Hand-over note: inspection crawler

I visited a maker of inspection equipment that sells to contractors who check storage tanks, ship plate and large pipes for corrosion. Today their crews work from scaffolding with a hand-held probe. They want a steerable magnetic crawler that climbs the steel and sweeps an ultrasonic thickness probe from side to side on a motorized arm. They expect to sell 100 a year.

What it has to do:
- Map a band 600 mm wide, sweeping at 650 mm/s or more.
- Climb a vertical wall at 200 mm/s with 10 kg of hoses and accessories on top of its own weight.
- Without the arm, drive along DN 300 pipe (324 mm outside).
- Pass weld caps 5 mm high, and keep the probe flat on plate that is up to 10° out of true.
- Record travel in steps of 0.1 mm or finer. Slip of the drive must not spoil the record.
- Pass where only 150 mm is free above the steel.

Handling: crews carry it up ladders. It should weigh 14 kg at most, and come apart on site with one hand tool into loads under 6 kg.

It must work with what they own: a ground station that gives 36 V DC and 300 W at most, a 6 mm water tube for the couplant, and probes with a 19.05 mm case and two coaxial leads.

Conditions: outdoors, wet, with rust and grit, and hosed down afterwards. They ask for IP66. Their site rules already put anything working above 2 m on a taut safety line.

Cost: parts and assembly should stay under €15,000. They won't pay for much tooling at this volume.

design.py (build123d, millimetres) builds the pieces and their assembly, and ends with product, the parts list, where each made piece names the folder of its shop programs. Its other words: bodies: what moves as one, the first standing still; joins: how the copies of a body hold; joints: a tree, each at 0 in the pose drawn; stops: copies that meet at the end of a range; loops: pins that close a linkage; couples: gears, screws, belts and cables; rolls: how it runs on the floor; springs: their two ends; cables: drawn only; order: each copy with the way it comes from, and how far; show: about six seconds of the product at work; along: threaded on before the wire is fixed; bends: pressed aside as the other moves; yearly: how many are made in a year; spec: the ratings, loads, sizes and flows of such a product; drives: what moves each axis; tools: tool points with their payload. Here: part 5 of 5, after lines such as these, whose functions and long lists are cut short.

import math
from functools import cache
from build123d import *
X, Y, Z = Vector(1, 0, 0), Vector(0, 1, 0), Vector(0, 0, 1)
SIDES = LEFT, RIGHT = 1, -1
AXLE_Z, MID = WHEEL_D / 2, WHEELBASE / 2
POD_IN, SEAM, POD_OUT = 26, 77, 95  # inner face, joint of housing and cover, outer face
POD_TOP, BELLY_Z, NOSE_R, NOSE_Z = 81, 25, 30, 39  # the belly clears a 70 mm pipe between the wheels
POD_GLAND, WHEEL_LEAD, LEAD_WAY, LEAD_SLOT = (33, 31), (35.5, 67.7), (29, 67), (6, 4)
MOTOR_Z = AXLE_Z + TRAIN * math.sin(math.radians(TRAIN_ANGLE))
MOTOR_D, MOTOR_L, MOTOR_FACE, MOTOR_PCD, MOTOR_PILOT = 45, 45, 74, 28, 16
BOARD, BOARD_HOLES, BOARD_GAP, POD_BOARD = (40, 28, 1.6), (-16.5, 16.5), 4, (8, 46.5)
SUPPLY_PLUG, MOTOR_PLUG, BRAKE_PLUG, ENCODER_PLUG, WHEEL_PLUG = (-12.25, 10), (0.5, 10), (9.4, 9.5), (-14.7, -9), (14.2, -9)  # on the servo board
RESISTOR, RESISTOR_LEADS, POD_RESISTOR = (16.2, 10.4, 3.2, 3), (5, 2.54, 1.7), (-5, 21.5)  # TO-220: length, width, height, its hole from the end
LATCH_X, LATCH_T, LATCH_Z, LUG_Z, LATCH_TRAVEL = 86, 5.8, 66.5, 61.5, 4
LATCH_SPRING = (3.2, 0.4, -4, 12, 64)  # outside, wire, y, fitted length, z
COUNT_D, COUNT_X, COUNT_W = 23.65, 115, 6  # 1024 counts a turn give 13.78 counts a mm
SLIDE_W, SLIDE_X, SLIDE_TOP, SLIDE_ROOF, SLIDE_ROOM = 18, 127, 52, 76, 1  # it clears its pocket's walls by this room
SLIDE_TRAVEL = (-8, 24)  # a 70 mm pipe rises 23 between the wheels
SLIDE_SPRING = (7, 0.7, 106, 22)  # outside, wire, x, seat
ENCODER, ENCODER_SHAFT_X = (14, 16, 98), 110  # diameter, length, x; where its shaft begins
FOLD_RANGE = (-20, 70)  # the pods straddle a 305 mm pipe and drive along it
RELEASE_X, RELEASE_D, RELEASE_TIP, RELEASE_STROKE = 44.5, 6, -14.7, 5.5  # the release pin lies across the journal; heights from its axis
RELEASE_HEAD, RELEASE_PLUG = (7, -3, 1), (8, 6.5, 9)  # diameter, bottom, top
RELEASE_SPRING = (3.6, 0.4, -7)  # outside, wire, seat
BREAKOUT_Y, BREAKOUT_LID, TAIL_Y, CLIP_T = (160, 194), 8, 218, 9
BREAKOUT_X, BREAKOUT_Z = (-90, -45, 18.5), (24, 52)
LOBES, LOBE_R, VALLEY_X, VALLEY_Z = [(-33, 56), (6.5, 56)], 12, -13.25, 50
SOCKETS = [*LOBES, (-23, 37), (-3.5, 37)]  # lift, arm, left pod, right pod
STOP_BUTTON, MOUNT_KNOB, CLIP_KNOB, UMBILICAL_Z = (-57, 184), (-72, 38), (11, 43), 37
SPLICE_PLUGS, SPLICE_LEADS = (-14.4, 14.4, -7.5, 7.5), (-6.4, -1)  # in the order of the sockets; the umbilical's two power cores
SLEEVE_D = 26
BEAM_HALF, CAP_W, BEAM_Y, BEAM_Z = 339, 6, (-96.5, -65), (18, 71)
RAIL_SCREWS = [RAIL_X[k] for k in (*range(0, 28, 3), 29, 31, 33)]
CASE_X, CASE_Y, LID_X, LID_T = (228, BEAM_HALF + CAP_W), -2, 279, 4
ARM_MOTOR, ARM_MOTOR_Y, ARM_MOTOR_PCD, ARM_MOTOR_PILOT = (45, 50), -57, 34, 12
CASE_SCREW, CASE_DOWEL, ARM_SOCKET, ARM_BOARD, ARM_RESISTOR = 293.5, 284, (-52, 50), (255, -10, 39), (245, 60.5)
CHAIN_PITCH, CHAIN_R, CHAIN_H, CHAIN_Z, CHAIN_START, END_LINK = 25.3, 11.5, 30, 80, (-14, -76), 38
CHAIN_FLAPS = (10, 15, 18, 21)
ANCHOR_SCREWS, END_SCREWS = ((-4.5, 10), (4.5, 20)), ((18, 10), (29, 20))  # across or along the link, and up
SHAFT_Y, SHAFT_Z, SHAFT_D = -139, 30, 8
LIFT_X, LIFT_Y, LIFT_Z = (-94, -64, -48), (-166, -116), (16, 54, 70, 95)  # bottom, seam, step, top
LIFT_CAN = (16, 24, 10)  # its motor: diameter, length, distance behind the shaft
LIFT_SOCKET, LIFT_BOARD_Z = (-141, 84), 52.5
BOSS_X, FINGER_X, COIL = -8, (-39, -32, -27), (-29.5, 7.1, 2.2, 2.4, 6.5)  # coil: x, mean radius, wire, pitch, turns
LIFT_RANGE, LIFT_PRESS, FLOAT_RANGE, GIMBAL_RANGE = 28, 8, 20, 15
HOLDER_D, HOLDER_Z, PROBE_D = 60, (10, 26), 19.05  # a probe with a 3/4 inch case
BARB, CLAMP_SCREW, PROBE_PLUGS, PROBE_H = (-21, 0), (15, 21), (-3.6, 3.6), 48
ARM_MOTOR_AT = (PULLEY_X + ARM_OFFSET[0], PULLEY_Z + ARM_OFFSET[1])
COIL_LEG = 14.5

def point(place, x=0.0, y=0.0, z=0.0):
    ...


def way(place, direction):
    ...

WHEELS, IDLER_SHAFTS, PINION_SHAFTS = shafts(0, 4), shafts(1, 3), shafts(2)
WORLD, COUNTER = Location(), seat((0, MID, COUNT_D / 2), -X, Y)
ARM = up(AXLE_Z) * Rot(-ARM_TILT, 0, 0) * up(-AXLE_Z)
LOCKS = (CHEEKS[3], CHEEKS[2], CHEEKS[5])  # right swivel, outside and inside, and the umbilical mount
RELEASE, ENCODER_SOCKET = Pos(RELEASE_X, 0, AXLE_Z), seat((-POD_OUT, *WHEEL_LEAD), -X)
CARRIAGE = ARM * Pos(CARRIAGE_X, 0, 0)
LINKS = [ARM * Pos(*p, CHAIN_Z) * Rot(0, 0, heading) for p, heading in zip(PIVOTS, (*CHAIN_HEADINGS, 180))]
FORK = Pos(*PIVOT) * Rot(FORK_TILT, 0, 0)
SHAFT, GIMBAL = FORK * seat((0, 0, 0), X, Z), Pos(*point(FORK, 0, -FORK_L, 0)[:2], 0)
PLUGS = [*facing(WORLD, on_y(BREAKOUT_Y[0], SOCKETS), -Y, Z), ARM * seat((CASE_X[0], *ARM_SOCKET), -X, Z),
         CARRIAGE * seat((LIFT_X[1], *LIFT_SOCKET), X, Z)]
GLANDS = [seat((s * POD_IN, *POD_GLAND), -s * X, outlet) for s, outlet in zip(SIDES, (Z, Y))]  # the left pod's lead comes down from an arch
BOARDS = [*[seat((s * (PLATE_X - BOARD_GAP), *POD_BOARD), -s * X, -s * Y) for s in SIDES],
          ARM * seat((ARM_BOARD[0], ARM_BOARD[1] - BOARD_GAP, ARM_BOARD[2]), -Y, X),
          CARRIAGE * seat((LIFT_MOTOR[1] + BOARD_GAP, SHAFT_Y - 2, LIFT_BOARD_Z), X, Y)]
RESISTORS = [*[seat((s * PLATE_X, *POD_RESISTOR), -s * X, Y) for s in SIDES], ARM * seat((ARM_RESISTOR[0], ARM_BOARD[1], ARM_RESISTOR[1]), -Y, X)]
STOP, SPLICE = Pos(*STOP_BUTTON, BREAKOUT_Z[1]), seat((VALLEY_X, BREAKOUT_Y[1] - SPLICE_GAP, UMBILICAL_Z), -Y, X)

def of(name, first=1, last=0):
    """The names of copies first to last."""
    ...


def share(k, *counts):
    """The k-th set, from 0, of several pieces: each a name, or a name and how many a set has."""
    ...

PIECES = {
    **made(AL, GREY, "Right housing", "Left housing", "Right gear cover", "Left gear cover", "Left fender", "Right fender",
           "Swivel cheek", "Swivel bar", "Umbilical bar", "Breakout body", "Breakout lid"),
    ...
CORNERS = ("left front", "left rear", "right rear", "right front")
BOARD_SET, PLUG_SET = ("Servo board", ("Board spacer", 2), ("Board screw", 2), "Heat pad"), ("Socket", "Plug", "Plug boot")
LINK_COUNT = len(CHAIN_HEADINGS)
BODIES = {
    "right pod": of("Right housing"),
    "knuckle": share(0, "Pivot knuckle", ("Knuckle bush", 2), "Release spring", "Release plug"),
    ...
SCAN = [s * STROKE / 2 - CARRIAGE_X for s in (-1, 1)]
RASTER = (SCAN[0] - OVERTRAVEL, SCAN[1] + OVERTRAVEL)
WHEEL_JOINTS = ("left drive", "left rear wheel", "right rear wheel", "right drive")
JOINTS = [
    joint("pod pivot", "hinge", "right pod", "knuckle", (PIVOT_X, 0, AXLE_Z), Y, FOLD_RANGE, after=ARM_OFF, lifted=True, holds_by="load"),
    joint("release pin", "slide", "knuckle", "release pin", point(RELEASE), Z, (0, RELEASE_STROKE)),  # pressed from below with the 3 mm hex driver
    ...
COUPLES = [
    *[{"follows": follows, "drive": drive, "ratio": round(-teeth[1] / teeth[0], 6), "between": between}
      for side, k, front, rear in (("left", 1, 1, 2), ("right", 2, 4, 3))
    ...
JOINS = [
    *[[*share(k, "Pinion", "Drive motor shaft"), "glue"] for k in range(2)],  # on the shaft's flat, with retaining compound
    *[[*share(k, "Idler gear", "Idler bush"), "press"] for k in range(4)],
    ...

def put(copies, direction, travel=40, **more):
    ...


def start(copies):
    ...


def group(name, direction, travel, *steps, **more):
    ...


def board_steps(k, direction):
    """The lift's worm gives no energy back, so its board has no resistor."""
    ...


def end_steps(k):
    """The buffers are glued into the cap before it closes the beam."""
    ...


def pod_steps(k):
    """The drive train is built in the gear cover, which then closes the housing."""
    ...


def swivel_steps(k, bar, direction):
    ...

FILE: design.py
def outside_steps(k, *fender):
    """Handle, fender and wheels; the fender's screws also pin the handle and its latch."""
    out = SIDES[k] * X
    steps = [put(share(k, "Handle"), Z), put(share(k, "Latch spring"), Z), {"put": share(k, "Handle latch"), "path": [[0, 0, 16], list(30 * out)]}, *fender,
             put(share(k, ("Fender screw", 2)), out, 70), put(share(k, "Stud spacer"), out, 10), put(share(k, "Accessory stud"), out, 15)]
    for e in (2 * k, 2 * k + 1):
        steps += [put(share(e, "Wheel key"), way(WHEELS[e], X), 8),
                  # Each disc meets the magnet on three jacking screws; each goes on the key by itself
                  *group(f"{CORNERS[e]} magnet", out, 45, start(share(e, "Inner pole disc")), *[put(share(e, name), out, 30) for name in ("Wheel hub", "Wheel magnet", "Guard band")]),
                  *[put(share(e, name), out, 30) for name in ("Outer pole disc", "Wheel cap", ("Wheel cap screw", 6))],
                  put(share(e, "Wheel screw"), out, 20)]
    return steps


BACK, UP = Vector(way(ARM, Y)), Vector(way(ARM, Z))
ORDER = [
    *pod_steps(1), *swivel_steps(1, of("Swivel bar", 2), -BACK), *swivel_steps(2, of("Umbilical bar"), Y),
    put(of("Lock screw", 1), X, 20), put(of("Lock screw", 2), -X, 20), put(of("Swivel lever") + of("Mount lever", 2), -X, 20), put(of("Mount lever", 1), X, 20),
    *[put(of("Lever nut", k + 1), way(lock, Z), 10) for k, lock in enumerate(LOCKS)],
    *outside_steps(1, put(of("Encoder plug"), -X, 15),
                   *group("right fender", -X, 40, start(of("Right fender")), put(share(0, "Slide rail", "Slide block"), X),
                          put(of("Slide rail screw", 1, 2), X, aside={"Slide block-1": [0, 0, SLIDE_TRAVEL[1]]}), put(of("Slide rail screw", 3), X),
                          *group("encoder slide", X, 40, start(of("Encoder slide")), put(share(0, "Encoder", "Encoder shaft"), -X, 30), put(of("Measuring wheel"), -X, 15),
                                 put(of("Measuring wheel screw"), Y, 15), put(of("Slide spring"), Z, 40)),
                          put(of("Slide screw", 1, 2), X, 30), put(of("Spring guide screw"), Z, 35), put(of("Slide pin"), Y, 15))),
    put(of("Pivot yoke"), X, 20), put(of("Yoke screw", 1, 2), X, 20),
    *group("knuckle", X, 30, start(of("Pivot knuckle")), put(of("Knuckle bush", 1), Y, 15), put(of("Knuckle bush", 2), -Y, 15),
           *[put(of(name), Z, 30) for name in ("Release pin", "Release spring", "Release plug")]), put(of("Pivot pin"), Y, 60),
    *group("left pod", X, 50, *pod_steps(0), put(of("Pivot bush"), -X, 20), put(of("Blanking screw"), X, 10), *swivel_steps(0, of("Swivel bar"), -BACK), *outside_steps(0, put(of("Left fender"), X)),
           aside={"Release pin-1": [0, 0, RELEASE_STROKE]}),
    put(of("Bayonet screw"), -Z, 25),
    put(of("Mount dowel"), Y, 15),
    *group("breakout", Y, 70, start(of("Breakout body")), put(share(0, "Stop switch", "Stop button"), Z, 25), *[put(share(k, *PLUG_SET), -Y, 20) for k in range(4)],
           put(of("Breakout O-ring"), Y, 10),
           *group("breakout lid", Y, 40, start(of("Breakout lid")), put(of("Umbilical gland"), Y), put(of("Breakout board spacer", 1, 2), -Y, 15), put(of("Breakout board"), -Y, 15),
                  put(of("Breakout board screw", 1, 2), -Y, 20)),
           put(of("Breakout screw", 1, 4), Y), put(of("Long breakout screw", 1, 2), -Y, 45), put(of("Sleeve clip"), Y), put(of("Clip knob"), Y)),
    put(of("Mount knob"), Y, 60),
    put(of("Dovetail jaw", 1, 4), UP), put(of("Jaw knob", 1, 4), UP, 25),
    *group("arm", X, 460, start(of("Beam")), put(of("Mounting rail"), BACK), put(of("Mounting screw", 1, 4), BACK),
           put(of("Guide rail", 1, 2) + of("Guide block", 1, 4), -BACK), put(of("Rail screw", 1, 2 * len(RAIL_SCREWS)), -BACK, aside={"Guide block-2": [-22, 0, 0], "Guide block-4": [-22, 0, 0]}),
           put(of("Case dowel"), BACK), put(of("End cap dowel", 1), X), put(of("End cap dowel", 2), -X),
           # The belt gets its roller, tensioner, pulley and clamp on the bench, and is drawn into the tunnel with them
           *group("belt", -X, 2 * BEAM_HALF + 20, start(of("Belt")),
                  *group("roller", -BACK, 15, start(of("Return roller")), put(share(0, "Roller bearing", "Roller bearing ring"), -BACK, 15),
                         put(of("Roller spacer", 1), -BACK, 10), put(of("Roller spacer", 2), BACK, 10)),
                  put(of("Belt tensioner"), -X, 30), put(of("Roller pin"), -BACK, 20),
                  {"put": of("Drive pulley"), "path": [[-30, 0, 0], list(-20 * BACK)]}, {"put": of("Belt clamp"), "path": [list(-5 * UP), list(-20 * BACK)]}),
           *group("motor case", BACK, 30, start(of("Motor case")), put(share(0, "Raster motor", "Raster motor shaft"), BACK, 80), put(of("Raster motor screw", 1, 3), -BACK),
                  put(of("Raster shaft seal"), -BACK, 30), *board_steps(2, -BACK), put(share(4, *PLUG_SET), -X, 20), put(of("Case O-ring") + of("Screw O-ring", 13), -BACK, 10)),
           # With the end cap off, the pulley's screw is in reach from the beam's end; the shaft slides out of the pulley again when the case is unscrewed
           put(of("Case screw", 1, 2), BACK, 70), put(of("Front case screw"), -BACK, 45), put(of("Blanking screw", 2), -BACK, 20), put(of("Pulley screw"), X, 25),
           put(of("Lid O-ring"), BACK, 10), put(of("Motor lid"), BACK), put(of("Motor lid screw", 1, 4), BACK),
           put(of("Carriage plate"), -BACK), put(of("Block screw", 1, 8), -BACK), put(of("Belt blade"), -BACK, 50), put(of("Blade screw", 1, 4), UP, 20),
           *[put(share(k, part), s * X, travel) for k, s in enumerate(SIDES) for part, travel in (("Wiper", 450), (("Wiper screw", 4), 15))], put(of("Wiper cap", 1, 2), UP, 10),
           *end_steps(0), *end_steps(1), put(of("Tension screw"), -X), put(of("Saddle"), UP), put(of("Saddle screw", 1, 2), UP)),
    put(of("Nose dowel", 1, 2), -BACK), put(of("Holder nose"), -BACK), put(of("Nose screw"), -BACK),
    *group("lift", -X, 70, start(of("Lift case")), put(of("Shaft O-ring"), X, 20), put(of("Lift bush"), X, 15),
           *group("lift actuator", UP, 60, start(share(0, "Lift actuator", "Lift actuator hub")), *board_steps(3, X)), put(of("Actuator screw", 1, 2), -UP), put(of("Lift O-ring"), UP, 30),
           *group("lift cap", UP, 40, start(of("Lift cap")), put(share(5, *PLUG_SET), X, 20)), put(of("Long lift screw", 1, 2), UP, 50),
           put(of("Short lift screw", 1, 2), UP, 50),
           *group("lift bracket", BACK, 40, start(of("Lift bracket")), put(of("Lift bush", 2), -X, 15), put(of("Lift bush", 3), X, 15)), put(of("Bracket screw", 1, 2), BACK),
           *group("fork", way(FORK, -Y), 30, start(of("Fork")), put(of("Lift finger"), way(FORK, -Z), 30),
                  *group("fork spring", way(FORK, Y), 30, start(of("Spring mandrel")), put(of("Fork spring"), -X, 30))), put(of("Lift shaft"), X, 150),
           put(of("Finger pin"), way(FORK, Z), 20), put(of("Shaft end O-ring"), -X, 10), *[put(share(k, name), s * X) for k, s in enumerate((-1, 1)) for name in ("Shaft washer", "Shaft screw")],
           *group("gimbal", Z, 60, start(of("Probe holder")), put(of("Wear plate"), -Z), put(of("Wear plate screw", 1, 3), Z), put(of("Hose barb"), Z),
                  put(share(0, "Probe", ("Probe plug", 2), "Red boot", "Black boot"), Z), put(of("Probe clamp screw"), -Y), put(of("Gimbal ring"), Z, 80),
                  *[put(share(k, name), s * Y, 20) for name in ("Roll screw", "Roll stop pin") for k, s in enumerate(SIDES)]),
           *[put(share(k, name), s * X, 20) for name in ("Pitch screw", "Pitch stop pin") for k, s in enumerate(SIDES)]),
    put(of("Bracket lock screw"), -UP, 20),
    *group("chain post", UP, 60, start(of("Chain post")), put(of("Chain stay"), BACK, 5), put(of("Stay screw", 1, 2), BACK, 15)), put(of("Post screw", 1, 2), -BACK, 20),
    *group("chain anchor", UP, 40, start(of("Chain anchor")),
           *[put(share(k, name), s * UP * (-1 if name == "Magnet nut" else 1), 8) for k, s in enumerate((-1, 1)) for name in ("Anchor magnet", "Magnet screw", "Magnet nut")]),
    put(of("Fixed chain end"), X), put(of("Anchor screw", 1, 2), X, 30), put(of("Moving chain end"), -BACK), put(of("Chain end screw", 1, 2), -BACK, 30),
    put(of("Chain end nut", 1, 2), BACK, 10),
    *[{"put": of("Chain link", k + 1), "in_place": "opened"} for k in range(LINK_COUNT)],  # the links snap together
    *[put(of("Chain flap", k + 1), way(LINKS[link - 1], Y), 10) for k, link in enumerate(CHAIN_FLAPS)],
]


def cable(d, finish, *stations, first=None, last=None):
    """Through stations, each a body and its points; a point's heading is taken from its neighbours."""
    points = [(body, Vector(p)) for body, *places in stations for p in places]
    headings = [points[min(k + 1, len(points) - 1)][1] - points[max(k - 1, 0)][1] for k in range(len(points))]
    headings[0], headings[-1] = Vector(first or headings[0]), Vector(last or headings[-1])
    return {"d": d, "finish": finish, "through": [[body, [round(v, 2) for v in p], [round(v, 3) for v in h.normalized()]] for (body, p), h in zip(points, headings)]}


def on(body, frame, *points):
    return body, *[point(frame, *p) for p in points]


def in_chain(y, z):
    return [on(f"link {k + 1}", p, (CHAIN_PITCH / 2, y, z)) for k, p in enumerate(LINKS[:-1])]


def wire(body, frame, *points, d=2.5, **ends):
    return cable(d, "black rubber", on(body, frame, *points), **ends)


def lead(body, frame, k, plug, *points, d=2.5):
    """A wire that comes straight down into a plug on the k-th servo board."""
    return cable(d, "black rubber", on(body, frame, *points), on(body, BOARDS[k], (*plug, CHIP + (9.8 if plug[1] > 0 else 6))), last=way(BOARDS[k], -Z))


def resistor_wires(body, frame, k, *points):
    """The two wires from the k-th brake resistor to its plug, side by side."""
    lead_length, half, z = RESISTOR_LEADS
    return [cable(1.3, "black rubber", on(body, RESISTORS[k], (RESISTOR[0] - RESISTOR[3] + lead_length - 1, s * half, z)),
                  on(body, frame, *[Vector(p) + (0.6 * s, 0.6 * s, 0) for p in points]), on(body, BOARDS[k], (BRAKE_PLUG[0], BRAKE_PLUG[1] + 1.25 * s, CHIP + 9.8)),
                  first=way(RESISTORS[k], X), last=way(BOARDS[k], -Z)) for s in SIDES]


BOOT, CHIP = (0, 0, 49), BOARD[2]
# Each probe lead has a bow under the chain's end, which the probe takes up as it rises
PROBE_BOWS = ([(-76, -231, 87), (-87, -228, 80), (-96, -221, 77), (-110, -208, 78), (-109, -195, 82), (-97, -189, 85), (-84, -194, 80)],
              [(-75, -234, 83), (-89, -228, 75), (-95, -222, 73), (-105, -208, 75), (-102, -196, 84), (-88, -193, 90), (-75, -198, 83)])
# 36 V, limited to 10 A by the power controller, comes down the umbilical, with the CAN pair and the stop loop, to the breakout's board.
# That board ends the CAN pair in 120 ohms, and has a keyed plug and a 3 A fuse for each socket, so that each lead is fused at its head.
# The stop button lies between the stop loop's two cores: it drops the controller's latching relay (0.1 A), which cuts the 36 V to all four drives.
# Each socket (8 poles, 5 A) feeds one servo board; the board makes its own 3.3 V and drives one motor, whose Hall sensors and encoder it reads.
# Each pod draws 2 A at its rated torque, the raster 2 A and the lift 0.2 A; the boards limit the peak to their plugs' 3 A, and the lift's to 0.5 A.
# The control lets the raster draw over 1 A only while neither pod draws over 2 A, so that all four stay within 7.5 A.
# Each board runs on 25 to 45 V, and measures its supply before it drives; its bridge bears 65 V, and its suppressor opens over 50 V.
# From 39 V up, or 3 V over a higher supply, its chopper pulses a 15 ohm resistor on the metal beside it (2.6 to 3.2 A), also when the relay has opened.
# A descent gives each pod's resistor 27 W at most, and a reversal of the raster gives its own under 2 J. The windings are never shorted.
# No motor has a brake, and the crawler is worked on a taut tether; the lift's worm holds it.
# The lift's encoder is absolute; the raster finds its zero against the idler end's buffers, slowly and at low current.
# The measuring wheel's encoder goes by a plug under the fender to the right pod's board.
# The probe's two coaxial leads and the water tube run through to the instrument and pump.
CABLES = [
    cable(SLEEVE_D, "#2b2c2f fabric", ("breakout", (VALLEY_X, 233, 45), (VALLEY_X, 287, 39)), ("right pod", (-14, 337, 29), (-13, 399, 21), (-8, 457, 16), (-1, 514, 14), (9, 568, SLEEVE_D / 2), (22, 630, SLEEVE_D / 2))),
    cable(9, "black rubber", ("breakout", point(SPLICE), (VALLEY_X, 230, UMBILICAL_Z), (VALLEY_X, 287, 35))),
    cable(6, "#1444c8 plastic", ("breakout", (-17.5, 260, 48), (-17.5, 222, 54), (-17.5, 174, 60)), ("right pod", (-19, 137, 68), (-27, 85, 82), (-36, 36, 92)),
          ("arm", (-42, -4, 98), (-39, -30, 101), (-24, -54, 104)), *in_chain(6.5, 21.5), ("carriage", (-80, -226, 110), (-95, -226, 100)),
          ("probe", (-102, -219, 83), (-100.5, -207, 62), point(GIMBAL, *BARB, 44), point(GIMBAL, *BARB, 31)), last=-Z),
    *[cable(3.5, "black rubber", ("breakout", (x, 260, 50), (x, 222, 56), (x, 174, 63)), ("right pod", (x, 105, 78), (x - 1, 46, 88)),
            ("arm", (x - 3, -8, 96), (x - 5, -42, z + 85)), *in_chain(7, z), on("carriage", ARM, *bow[:-1]),
            ("probe", point(ARM, *bow[-1]), point(GIMBAL, plug, 0, PROBE_H + 26)), last=-Z)
      for x, z, plug, bow in zip((-12, -8), (15.5, 11.5), PROBE_PLUGS, PROBE_BOWS)],
    # The lift's lead has a bow behind the chain, 235 long where the swivels' 30 degrees draw its ends 204 apart
    cable(4.5, "#38393d rubber", on("breakout", PLUGS[0], BOOT), ("right pod", (-22.5, 86, 57), (-20, 42, 66), (-14.5, 25, 72), (9.5, 7.5, 79)),
          ("arm", (9.5, -13.5, 85), (-13.5, -28.5, 88.5), (-26, -40, 89.5), (-27, -53, 90), (-18, -63.5, 90)),
          *in_chain(7, 7), on("carriage", ARM, (-94, -226, 87), (-108, -227, 87), (-118, -222, 89), (-120, -211, 95), (-117, -198, 109), (-107, -185, 117), (-97, -171, 116),
                              (-82, -161, 108), (-73, -150, 95), (-79, -142, 85)), on("carriage", PLUGS[5], BOOT), first=-Y, last=-X),
    cable(4.5, "black rubber", on("breakout", PLUGS[1], BOOT), ("right pod", (8, 50, 61), (8, 6, 68)),
          on("arm", ARM, (8, -25, 66), (13, -50, 64), (32, -61.5, 63), (100, -61.5, 63), (132, -58, 58), (160, -53, 51)), on("arm", PLUGS[4], BOOT), first=-Y, last=X),
    # The left pod's lead is 126 long where twist, fold and mount draw its ends 100 apart; it is unplugged to part the pods
    cable(4.5, "black rubber", on("breakout", PLUGS[2], BOOT), ("right pod", (-20, 98, 34.5), (-8, 87.5, 31.5), (8.5, 79.5, 36.5)),
          ("left pod", (18, 71.5, 54), (18, 56, 65), (18, 39.5, 61)), on("left pod", GLANDS[0], (14, 0, 8)), first=-Y, last=-Z),
    cable(4.5, "black rubber", on("breakout", PLUGS[3], BOOT), ("right pod", (-8, 80, 42)), on("right pod", GLANDS[1], (14, 0, 8)), first=-Y, last=-Y),
    *[w for k, (s, pod) in enumerate(zip(SIDES, ("left pod", "right pod"))) for w in (
        lead(pod, WORLD, k, SUPPLY_PLUG, (s * (POD_IN + 2), *POD_GLAND), (s * 51, *POD_GLAND), (s * 56.5, 28.5, 36), (s * 53, 25, 45),
             *([(44.5, 27, 50), (44, 22, 55)] if s == LEFT else [(-46, 20, 52), (-45, 10, 52.5), (-46, 0, 55)])),
        lead(pod, WORLD, k, MOTOR_PLUG, (s * 36, MID - MOTOR_D / 2 + 1, MOTOR_Z + 4), (s * 39, 23, 59), (s * 44.5, 15, 59)),
        lead(pod, WORLD, k, ENCODER_PLUG, (s * 33, MID - MOTOR_D / 2 + 1, MOTOR_Z - 3), (s * 38, 24, 46), (s * 48, 22, 43.5),
             *([(54, 22, 41)] if s == LEFT else [(-54.5, 18, 43), (-54.5, 5, 41), (-54.5, -3, 38)]), d=1.5))],
    cable(2, "black rubber", ("encoder slide", (-ENCODER[2] - 1.5, MID, (COUNT_D + ENCODER[0]) / 2), (-98.5, MID, 27), (-98, MID - 1, 38)),
          ("right pod", (-98, 47, 52), (-100, 41, 59.5), (-108, 40.5, 60), (-117, 39, 61), (-119, 36.5, 66), point(ENCODER_SOCKET, z=17)), last=X),
    lead("right pod", WORLD, 1, WHEEL_PLUG, point(ENCODER_SOCKET, z=-7), (-82, 35, 67.6), (-77.5, 30, 67), (-70, 27, 66), (-60, 26.5, 64), (-55, 27, 54), (-54.5, 25, 42), d=1.5),
    wire("breakout", WORLD, (VALLEY_X - 2, 195, UMBILICAL_Z + 3), (-22, 191, 41.5), (-34, 191, 42), (-44, 189, 38.5), (-51, 188, 31), (STOP_BUTTON[0], STOP_BUTTON[1] + 3, BREAKOUT_Z[1] - 18), d=1.5),
    wire("breakout", WORLD, (STOP_BUTTON[0], STOP_BUTTON[1] - 3, BREAKOUT_Z[1] - 18), (-51, 180, 30), (-44, 181, 35), (-34, 190, 32), (-22, 191, 32.5), (VALLEY_X - 2, 195, UMBILICAL_Z - 3), d=1.5),
    *[wire("breakout", WORLD, point(SPLICE, u, 0, CHIP + 9.8), ((x + VALLEY_X + u) / 2, 173.5, (z + UMBILICAL_Z) / 2), (x, BREAKOUT_Y[0] + 10, z), first=-Y, last=-Y)
      for u, (x, z) in zip(SPLICE_PLUGS, SOCKETS)],
    lead("arm", ARM, 2, SUPPLY_PLUG, (CASE_X[0] + 10, *ARM_SOCKET), (246, -47, 50), (244, -37, 49.5)),

    lead("arm", ARM, 2, MOTOR_PLUG, (ARM_MOTOR_AT[0] - ARM_MOTOR[0] / 2 + 1.5, -14, 50), (290, -22, 51), (278, -34, 48), (260, -38, 48)),
    lead("arm", ARM, 2, ENCODER_PLUG, (ARM_MOTOR_AT[0] - ARM_MOTOR[0] / 2 + 1, -10, 46), (290, -20, 46), (278, -26, 44), (250, -30, 32), d=1.5),
    *resistor_wires("left pod", WORLD, 0, (65, 15.5, 24.5), (58, 13, 30), (55.5, 8, 39), (55.5, 5, 47), (51.5, 2.5, 53), (47, 0, 55.5)),
    *resistor_wires("right pod", WORLD, 1, (-65, 15.5, 24.5), (-58, 13, 30), (-55.5, 11, 39), (-55.5, 12, 47), (-51.5, 14, 53), (-47, 16.5, 55.5)),
    *resistor_wires("arm", ARM, 2, (269, -16, 60), (270, -25, 58), (267, -33, 53)),
    lead("carriage", CARRIAGE, 3, SUPPLY_PLUG, (LIFT_X[1] - 10, *LIFT_SOCKET), (-80, -143, 82), (-78, -148, 71), (-69, -159, 67), (-60, -159, 66), (-54, -156, 64), d=1.5),
    lead("carriage", CARRIAGE, 3, MOTOR_PLUG, (-76, SHAFT_Y + LIFT_CAN[2] + 6, 67), (-69, -120, 63), (-60, -121, 62), (-54, -128, 62), (-53, -137, 62.5), d=1.5),
    lead("carriage", CARRIAGE, 3, ENCODER_PLUG, (-80, SHAFT_Y + LIFT_CAN[2] - 8, 66), (-77, -156, 64), (-70, -161.8, 48), (-59, -160, 44), d=1.2),
]

product = {
    "name": "Steerable magnetic crawler with motorized raster arm",
    "yearly": 100,
    "pieces": PIECES,
    "bodies": BODIES,
    "joins": JOINS,
    "joints": JOINTS,
    "couples": COUPLES,
    "loops": [{"between": ["chain end", "carriage"], "at": point(LINKS[-1], dx, 1.25 - CHAIN_R, dz), "axis": list(BACK)} for dx, dz in END_SCREWS],
    "stops": [{"joint": "raster", "at": RASTER[1], "between": ["Wiper-1", "Drive end cap-1"]}, {"joint": "raster", "at": RASTER[0], "between": ["Wiper-2", "Idler end cap-1"]},
              {"joint": "pod pivot", "at": FOLD_RANGE[1], "between": ["Pivot knuckle-1", "Pivot yoke-1"]},
              {"joint": "fork float", "at": 0, "between": ["Fork-1", "Lift finger-1"]},
              {"joint": "encoder slide", "at": SLIDE_TRAVEL[0], "between": ["Encoder slide-1", "Slide pin-1"]},
              {"joint": "encoder slide", "at": SLIDE_TRAVEL[1], "between": ["Encoder slide-1", "Right fender-1"]},
              *[{"joint": name, "at": s * GIMBAL_RANGE, "between": pair} for s in SIDES
                for name, pair in (("gimbal pitch", ["Gimbal ring-1", "Pitch stop pin-1"]), ("gimbal roll", ["Probe holder-1", "Roll stop pin-1"]))]],
    "bends": [[copy, f"Wiper-{k + 1}"] for k in range(2) for copy in share(k, ("End buffer", 2))],
    "springs": [*[{"copy": f"Latch spring-{k + 1}", "from": [f"{side} pod", [s * LATCH_X, LATCH_SPRING[2], LATCH_SPRING[4]]],
                   "to": [f"{side} latch", [s * LATCH_X, LATCH_SPRING[2] + LATCH_SPRING[3], LATCH_SPRING[4]]]} for k, (side, s) in enumerate(zip(("left", "right"), SIDES))],
                {"copy": "Slide spring-1", "from": ["right pod", [-SLIDE_SPRING[2], MID, SLIDE_ROOF]], "to": ["encoder slide", [-SLIDE_SPRING[2], MID, SLIDE_SPRING[3]]]},
                {"copy": "Release spring-1", "from": ["knuckle", point(RELEASE, z=RELEASE_PLUG[1])], "to": ["release pin", point(RELEASE, z=RELEASE_SPRING[2])]},
                {"copy": "Fork spring-1", "from": ["lift shaft", point(FORK, COIL[0], -COIL_LEG, -COIL[1])], "to": ["fork", point(FORK, COIL[0] + COIL[3] * COIL[4], -COIL_LEG, COIL[1])]}],
    "rolls": {"along": [0, -1, 0], "wheels": [*[[name, f"Outer pole disc-{k + 1}"] for k, name in enumerate(WHEEL_JOINTS)], ["measuring wheel", "Measuring wheel-1"]]},
    "drives": [*[{"joint": f"{side} drive", "by": share(k, "Drive motor", "Drive motor shaft"), "rated": 6, "peak": 9, "speed": 410} for k, side in enumerate(("left", "right"))],
               {"joint": "raster", "by": share(0, "Raster motor", "Raster motor shaft"), "rated": 60, "peak": 90, "speed": 762},
               {"joint": "lift", "by": share(0, "Lift actuator", "Lift actuator hub"), "rated": 2, "peak": 3, "speed": 12}],
    "tools": [{"on": "Probe holder-1", "at": point(GIMBAL), "payload_kg": 0.2}, {"on": "Right housing-1", "at": [-60, MID, POD_TOP], "payload_kg": 10}],
    "cables": CABLES,
    "order": ORDER,
    "show": [{"move": {"lift": LIFT_PRESS, "fork float": -LIFT_PRESS}, "seconds": 0.5}, {"move": {"raster": 300}, "seconds": 1.2}, {"move": {"roll": 40}, "seconds": 0.5},
             {"move": {"raster": SCAN[0]}, "seconds": 1.6}, {"move": {"roll": 80}, "seconds": 0.5}, {"move": {"raster": 0}, "seconds": 0.8},
             {"move": {"lift": 0, "fork float": 0}, "seconds": 0.3}, {"move": {"lift": -LIFT_RANGE}, "seconds": 0.6}, {"move": {"roll": 240}, "seconds": 1}],
    "spec": {"grams": 12360, "volts": 36, "watts": 300, "ip": 66,
             # Couplant from the pump's tube, through the barb and the holder, to the channel under the wear plate; the pump meters it
             "flows": [{"of": "water", "bar": 0.2, "in": point(GIMBAL, *BARB, HOLDER_Z[1] + 12), "out": point(GIMBAL, *BARB, 2), "bore": 2}]},
}
